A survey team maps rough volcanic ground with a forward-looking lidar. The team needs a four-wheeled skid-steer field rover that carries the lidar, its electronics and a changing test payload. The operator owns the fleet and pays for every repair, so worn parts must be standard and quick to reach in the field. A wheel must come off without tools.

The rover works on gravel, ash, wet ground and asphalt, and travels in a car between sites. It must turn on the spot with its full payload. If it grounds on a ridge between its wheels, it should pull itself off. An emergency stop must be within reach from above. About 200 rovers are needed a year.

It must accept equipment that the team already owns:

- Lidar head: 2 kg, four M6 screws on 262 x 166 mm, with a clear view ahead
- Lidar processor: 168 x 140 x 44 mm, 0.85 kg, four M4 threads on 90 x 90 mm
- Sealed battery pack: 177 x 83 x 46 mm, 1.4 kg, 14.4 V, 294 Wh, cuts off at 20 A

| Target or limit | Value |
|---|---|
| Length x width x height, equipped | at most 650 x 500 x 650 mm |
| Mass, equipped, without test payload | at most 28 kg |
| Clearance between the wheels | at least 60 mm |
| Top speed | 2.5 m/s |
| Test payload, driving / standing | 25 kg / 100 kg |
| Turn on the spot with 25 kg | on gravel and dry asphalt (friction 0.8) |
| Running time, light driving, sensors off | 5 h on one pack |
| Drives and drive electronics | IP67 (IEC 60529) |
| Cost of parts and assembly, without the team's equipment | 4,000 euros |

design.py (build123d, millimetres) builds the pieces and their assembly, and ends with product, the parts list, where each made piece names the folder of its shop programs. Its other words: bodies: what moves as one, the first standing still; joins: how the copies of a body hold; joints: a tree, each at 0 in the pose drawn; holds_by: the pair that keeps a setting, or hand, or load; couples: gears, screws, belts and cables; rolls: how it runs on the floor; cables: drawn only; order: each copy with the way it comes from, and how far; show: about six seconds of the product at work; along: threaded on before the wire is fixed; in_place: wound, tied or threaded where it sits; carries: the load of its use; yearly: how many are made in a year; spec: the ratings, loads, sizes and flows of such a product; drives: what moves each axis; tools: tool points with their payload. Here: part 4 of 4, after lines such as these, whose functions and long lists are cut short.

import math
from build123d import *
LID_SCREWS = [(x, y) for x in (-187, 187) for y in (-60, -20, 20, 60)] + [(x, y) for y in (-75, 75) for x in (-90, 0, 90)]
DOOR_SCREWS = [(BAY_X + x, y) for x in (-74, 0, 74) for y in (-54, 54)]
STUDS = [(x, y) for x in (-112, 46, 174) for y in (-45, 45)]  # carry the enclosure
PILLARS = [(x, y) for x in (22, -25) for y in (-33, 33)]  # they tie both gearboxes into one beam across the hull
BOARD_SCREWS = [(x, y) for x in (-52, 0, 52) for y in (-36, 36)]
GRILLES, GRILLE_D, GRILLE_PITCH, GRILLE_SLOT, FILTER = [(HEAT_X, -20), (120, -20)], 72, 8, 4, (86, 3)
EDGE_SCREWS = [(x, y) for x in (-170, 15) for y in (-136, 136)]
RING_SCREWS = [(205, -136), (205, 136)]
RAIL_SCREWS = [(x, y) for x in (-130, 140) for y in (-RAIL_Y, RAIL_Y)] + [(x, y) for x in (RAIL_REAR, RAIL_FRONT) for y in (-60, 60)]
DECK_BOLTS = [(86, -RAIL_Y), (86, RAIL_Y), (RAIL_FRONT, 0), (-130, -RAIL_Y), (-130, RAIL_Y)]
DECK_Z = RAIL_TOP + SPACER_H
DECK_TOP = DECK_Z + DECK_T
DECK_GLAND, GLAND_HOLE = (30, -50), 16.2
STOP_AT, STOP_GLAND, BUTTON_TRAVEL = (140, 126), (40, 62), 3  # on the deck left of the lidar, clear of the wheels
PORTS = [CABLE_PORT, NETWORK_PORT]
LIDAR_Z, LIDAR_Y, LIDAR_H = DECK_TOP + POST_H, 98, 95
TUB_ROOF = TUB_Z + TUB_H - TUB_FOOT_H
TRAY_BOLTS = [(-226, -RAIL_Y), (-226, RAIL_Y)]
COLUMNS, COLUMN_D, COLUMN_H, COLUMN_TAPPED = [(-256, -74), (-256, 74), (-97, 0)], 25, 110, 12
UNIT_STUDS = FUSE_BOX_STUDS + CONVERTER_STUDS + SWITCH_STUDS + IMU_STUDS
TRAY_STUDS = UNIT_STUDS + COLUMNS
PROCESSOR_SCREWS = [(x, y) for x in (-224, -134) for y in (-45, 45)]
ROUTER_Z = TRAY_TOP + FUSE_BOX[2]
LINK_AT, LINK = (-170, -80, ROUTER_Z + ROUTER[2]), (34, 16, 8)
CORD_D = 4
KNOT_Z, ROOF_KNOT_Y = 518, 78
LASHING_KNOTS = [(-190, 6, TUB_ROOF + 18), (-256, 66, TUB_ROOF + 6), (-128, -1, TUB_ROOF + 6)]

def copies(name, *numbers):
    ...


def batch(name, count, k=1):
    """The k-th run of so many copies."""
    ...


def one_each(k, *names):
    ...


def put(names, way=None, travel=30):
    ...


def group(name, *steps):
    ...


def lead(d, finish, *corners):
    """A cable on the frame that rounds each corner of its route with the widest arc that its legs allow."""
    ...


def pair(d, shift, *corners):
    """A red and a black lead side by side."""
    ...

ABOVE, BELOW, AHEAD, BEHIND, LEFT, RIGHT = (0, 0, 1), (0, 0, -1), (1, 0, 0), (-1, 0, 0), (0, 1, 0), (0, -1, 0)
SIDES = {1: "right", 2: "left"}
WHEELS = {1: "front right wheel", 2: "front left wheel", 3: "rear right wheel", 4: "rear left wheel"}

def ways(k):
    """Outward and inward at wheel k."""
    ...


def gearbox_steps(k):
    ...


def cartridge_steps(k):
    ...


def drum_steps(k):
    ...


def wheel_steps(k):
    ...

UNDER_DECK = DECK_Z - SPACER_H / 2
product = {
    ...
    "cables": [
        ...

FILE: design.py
        *pair(3, (-1.5, 0, 0.8), (-124, -25, 352), (-126, -8, 360), (-135.5, 8, 360), (-135.5, 8, 298), (-100, -10, 290), (DECK_GLAND[0], DECK_GLAND[1], 280), (*DECK_GLAND, 312), (*DECK_GLAND, 366), (18, -92, 370),
              (62, -96, 361), (104, -101, 326), (92, -150, 326), (30, -164, 321), (-8, -138, 326), (-20, -96, 345), (-20, -92, 360), (-20, -92, LIDAR_Z)),
        lead(6, "#1e64c8 rubber", (0, -92, LIDAR_Z), (0, -92, 352), (-14, -122, 338), (-48, -156, 327), (-100, -156, 300), (-150, -136, UNDER_DECK), (-150, -100, UNDER_DECK), (-148, -66, UNDER_DECK), (-139, -40, 298),
             (-139, 0.5, 298), (-139, 0.5, 345), (-139, -6, 410), (-183, -6, 410), (-172, -2, 342), (-165, 36, 342)),
        *pair(2.5, (1.4, 0, 0), (-205, -25, 352), (-205, -14, 352), (-205, 0, 410), (-215, 90, 405), (-215, 90, 452), (-215, 70, 452)),
        *pair(2.5, (1.4, 0, 0), (-114, -25, 352), (-114, -14, 352), (-118, 5, 375), (-122, 48, 378), (-122, 48, 354)),
        *pair(2.5, (1.4, 0, 0), (-224, -55, ROUTER_Z), (-224, -55, 412), (-195, -52, 414), (-195, -52, LINK_AT[2])),
        lead(4, "grey rubber", (-190, 70, 354), (-190, 70, 385), (-185, 100, 410), (-185, 100, 452), (-185, 70, 452)),
        lead(4, "grey rubber", (-150, 62, 354), (-150, 62, 416), (-150, -52, 422), (-150, -52, LINK_AT[2])),
        lead(3, "dark grey rubber", (-263, -42, 458), (-276.5, -42, 458), (-277, -36, 425), (-232, -30, 402), (-212, 0, 372), (-212, 0, 346)),
        lead(CORD_D, "#14503c rubber", (-195, -131, KNOT_Z - 1), (-172, -153, 345), (-171.5, -153, 326), (-171.5, -152, DECK_Z - 3), (-171.5, -130, DECK_Z - 2)),
        lead(CORD_D, "#14503c rubber", (-150, -133, KNOT_Z + 2), (-132, -135, 494), (-111, -137, 480)),
        lead(CORD_D, "#d2f03c rubber", (-206, -130, KNOT_Z + 12), (-207, -131, TUB_ROOF + 6), (-212, -108, TUB_ROOF + 2), (-238, -42, TUB_ROOF + 2)),
        lead(2 * CORD_D, "#d2f03c rubber", (-149, -116, TUB_ROOF + 4), (-134, -110, TUB_ROOF + 4), (-118, -102, TUB_ROOF + 4.5)),
        lead(1.8 * CORD_D, "#f0285a rubber", (-118, -102, TUB_ROOF + 5), (-119, -137, TUB_ROOF + 10), (-110, -134, 518), (-83, -134, 529)),
        lead(CORD_D, "#5a1e5a rubber", (-151, -122, TUB_ROOF + 3), (-158, -88, TUB_ROOF + 14), (-178, -36, TUB_ROOF + 10), LASHING_KNOTS[0]),
        *[lead(CORD_D, "#c8142d rubber", LASHING_KNOTS[0], *[(x, y, TUB_ROOF + z) for x, y, z in route]) for route in (
            ((-192, -40, 18), (-197, -92, 14), (-198, -112, 4)), ((-215, 30, 16), (-240, 56, 12), (-246, 63, 7)), ((-160, 12, 10), (-140, 2, 3), (-124, -1, 6)),
            ((-214, -12, 17), (-240, -28, 14), (-243, -29, 2)), ((-186, 40, 13), (-186, 70, 10), (-186, 95, 2)), ((-222, 8, 15), (-256, 21, 16), (-263, 24, 2)),
            ((-182, -30, 15), (-168, -48, 14), (-158, -56, 13)))],
    ],
    "order": [
        put("Hull-1"), put(batch("Lid insert", len(LID_SCREWS)), ABOVE, 10), put(batch("Board insert", len(BOARD_SCREWS)), ABOVE, 50), put(batch("Door insert", len(DOOR_SCREWS)), BELOW, 10),
        put(batch("Cover insert", 4, 1), AHEAD, 15), put(batch("Cover insert", 4, 2), BEHIND, 15),
        put(one_each(1, "Bulkhead socket", "Bulkhead seal"), BELOW, 80), put("Bulkhead nut-1", ABOVE, 50),
        *gearbox_steps(1), *gearbox_steps(2),
        group("drive unit", put("@gearbox 1"), put(batch("Gear pillar", len(PILLARS)), LEFT, 70), put(batch("Pillar screw", len(PILLARS), 1), RIGHT, 60),
              put("@gearbox 2", LEFT, 70), put(batch("Pillar screw", len(PILLARS), 2), LEFT, 60)),
        group("rear carrier", put("Cross plate-1"), *[step for k in SIDES for step in (put(f"Backing plate-{k}", ways(k)[0], 15), put(batch("Cross plate screw", 2, k), ways(k)[0]))]),
        put("@drive unit", ABOVE, 100), put("@rear carrier", ABOVE, 100), put(batch("Jack seal", 2), BEHIND, 15), put(batch("Jack screw", 2), BEHIND),
        *[step for k in WHEELS for step in cartridge_steps(k)],
        group("board", put("Main board-1"), put(batch("Half bridge", 6) + batch("Power socket", 2) + batch("Signal socket", 4) + batch("Motor socket", 2), ABOVE, 15)),
        put("@board", ABOVE, 50), put(batch("Board screw", len(BOARD_SCREWS)), ABOVE, 50), put(batch("Power plug", 2) + batch("Signal plug", 4), ABOVE, 50),
        {"put": batch("Motor plug", 2), "path": [[7, 0, 0], [0, 0, 50]]},
        put("Hull gasket-1", ABOVE, 15),
        group("heat block", put("Heat block-1"), put(batch("Block O-ring", 2), ABOVE, 10)),
        group("hull lid", put("Hull lid-1"), put(batch("Lid stud", len(STUDS)), BELOW, 15), put(["Vent-1", "Bulkhead socket-2", "Bulkhead seal-2", "Heat sink-1"], ABOVE), put("Bulkhead nut-2", BELOW), put("@heat block", BELOW),
              put(batch("Sink screw", 2), ABOVE, 40), put(["Fan frame-1", "Fan rotor-1"], ABOVE), put(batch("Fan screw", 4), ABOVE), put("Thermal pad-1", BELOW, 10)),
        put("@hull lid", ABOVE, 40), put(batch("Lid screw", len(LID_SCREWS)), ABOVE, 45),
        # Belts and drums go on with the rear carrier forward. The jack screws draw it back to 120 N in each run, and the rear housing screws are then tightened through the drums' webs
        *[put(f"Belt-{k}", ways(k)[0], 120) for k in SIDES],
        *[step for k in WHEELS for step in drum_steps(k)],
        put("End cover-1", AHEAD), put("End cover-2", BEHIND), put(batch("Cover screw", 4, 1), AHEAD), put(batch("Cover screw", 4, 2), BEHIND),
        *[step for k in WHEELS for step in wheel_steps(k)],
        group("enclosure", put("Enclosure-1"), {"put": batch("Tab nut", 6, 1), "path": [[8, 0, 0], [0, 0, 0.01]]}, {"put": batch("Tab nut", 6, 2), "path": [[-8, 0, 0], [0, 0, 0.01]]},
              put(batch("Flange nut", len(EDGE_SCREWS)) + batch("Ring screw nut", len(RING_SCREWS)), BELOW, 90),
              put(["Power button body-1", "Power button head-1", "Charge socket-1"], LEFT, 50), put(["Power button nut-1", "Charge socket nut-1"], RIGHT), put("Power button contacts-1", RIGHT)),
        put("@enclosure", ABOVE, 90), put("Computer-1", ABOVE, 90), put(batch("Enclosure nut", len(STUDS)), ABOVE, 90), put("Payload plug-1", ABOVE, 90),
        put("End plate-1", BEHIND, 100), put("End plate-2", AHEAD, 60), put(batch("End plate screw", 6, 1), BEHIND, 100), put(batch("End plate screw", 6, 2), AHEAD, 60),
        *[group(f"rail {n}", put(rail), *[put(nut, way, 370) for nut in copies("Slot nut", *nuts)], *[put(f"Deck bolt-{bolt}", way, 370) for bolt in bolts])
          for n, rail, way, nuts, bolts in ((1, "Long rail-1", AHEAD, (1, 3), (4, 1)), (2, "Long rail-2", AHEAD, (2, 4), (5, 2)), (3, "Cross rail-1", LEFT, (5, 6), ()), (4, "Cross rail-2", LEFT, (7, 8), (3,)))],
        group("frame", put("Enclosure lid-1"), put(copies("Cable gland", 1, 3, 4), ABOVE), put(copies("Gland nut", 1, 3, 4) + batch("Filter mat", len(GRILLES)), BELOW), *[put(f"@rail {n}", ABOVE, 70) for n in range(1, 5)], put(batch("Rail screw", len(RAIL_SCREWS)), BELOW)),
        put("@frame", ABOVE), put(batch("Edge screw", len(EDGE_SCREWS)) + batch("Ring screw", len(RING_SCREWS)), ABOVE, 80), put(batch("Deck spacer", len(DECK_BOLTS)), ABOVE, 35),
        group("deck", put("Deck-1"), put(batch("Post", 4) + ["Cable gland-2"], ABOVE), put(batch("Post screw", 4) + ["Gland nut-2"], BELOW),
              put(["Stop button body-1", "Stop button head-1"], ABOVE), put("Stop button nut-1", BELOW), put("Stop button contacts-1", BELOW)),
        put("@deck", ABOVE, 40), put("Tub lid-1", ABOVE, 60), put(batch("Lid sleeve", 4), ABOVE, 30),
        group("tray", put("Tray-1"), put(batch("Tray stud", len(TRAY_STUDS)), BELOW, 15), put(batch("Grommet", len(PORTS)), ABOVE, 15)),
        put("@tray", ABOVE, 60), put(batch("Tray bolt", 2), BELOW, 20), put(batch("Deck nut", len(DECK_BOLTS + TRAY_BOLTS)), ABOVE, 60),
        group("lidar", put(["Lidar-1", "Lidar window-1", *batch("Lidar socket", 2)]), put("Camera mount-1", ABOVE, 15)),
        put("@lidar", ABOVE), put(batch("Lidar screw", 4), ABOVE, 110),
        put(["Converter-1", "Fuse box-1", "Network switch-1", "Inertial unit-1"], ABOVE, 150), put(batch("Tray nut", len(UNIT_STUDS)), ABOVE, 150),
        {"put": ["Feed plug-1"], "path": [[0, 9, 0], [0, 0, 130]]}, put("Router-1", ABOVE, 120), put("Link plug-1", ABOVE, 90), put(batch("Column", len(COLUMNS)), ABOVE, 150),
        group("processor", put("Shelf-1"), put("Processor-1", ABOVE), put(batch("Processor screw", len(PROCESSOR_SCREWS)), BELOW)),
        put("@processor", ABOVE, 50), put(batch("Shelf screw", len(COLUMNS)), ABOVE, 60),
        put("Tub-1", ABOVE, 160), {"put": ["Tape-1"], "in_place": "wound"}, put("Phone-1", ABOVE),
        {"put": ["Rear cord-1", "Front cord-1"], "in_place": "tied"}, {"put": batch("Cord knot", 3) + batch("Lashing knot", len(LASHING_KNOTS)), "in_place": "tied"},
        group("door", put("Battery door-1"), put("Battery pad-1", ABOVE, 10)),
        put(["Battery-1", "Battery strap-1"], BELOW, 60), put("@door", BELOW, 20), put(batch("Door screw", len(DOOR_SCREWS)), BELOW, 20),
    ],
    "show": [
        {"move": {"power button": BUTTON_TRAVEL}, "seconds": 0.3},
        {"move": {"roll": 900}, "seconds": 2.2},
        {"move": {"roll": 500}, "seconds": 1.2},
        {"move": {"roll": 0}, "seconds": 1.8},
        {"move": {"stop button": BUTTON_TRAVEL}, "seconds": 0.5},
    ],
    # IP67 holds for the hull alone, and 59 W and 5 h for the base in light use; the payload draws 57 W more
    "spec": {"grams": 26000, "volts": 14.4, "watts": 59, "ip": 67, "run_hours": 5,
             "loads": [{"on": "Deck-1", "newtons": 1000, "way": list(BELOW), "at": [0, 0, DECK_TOP]}]},  # 100 kg at rest
}
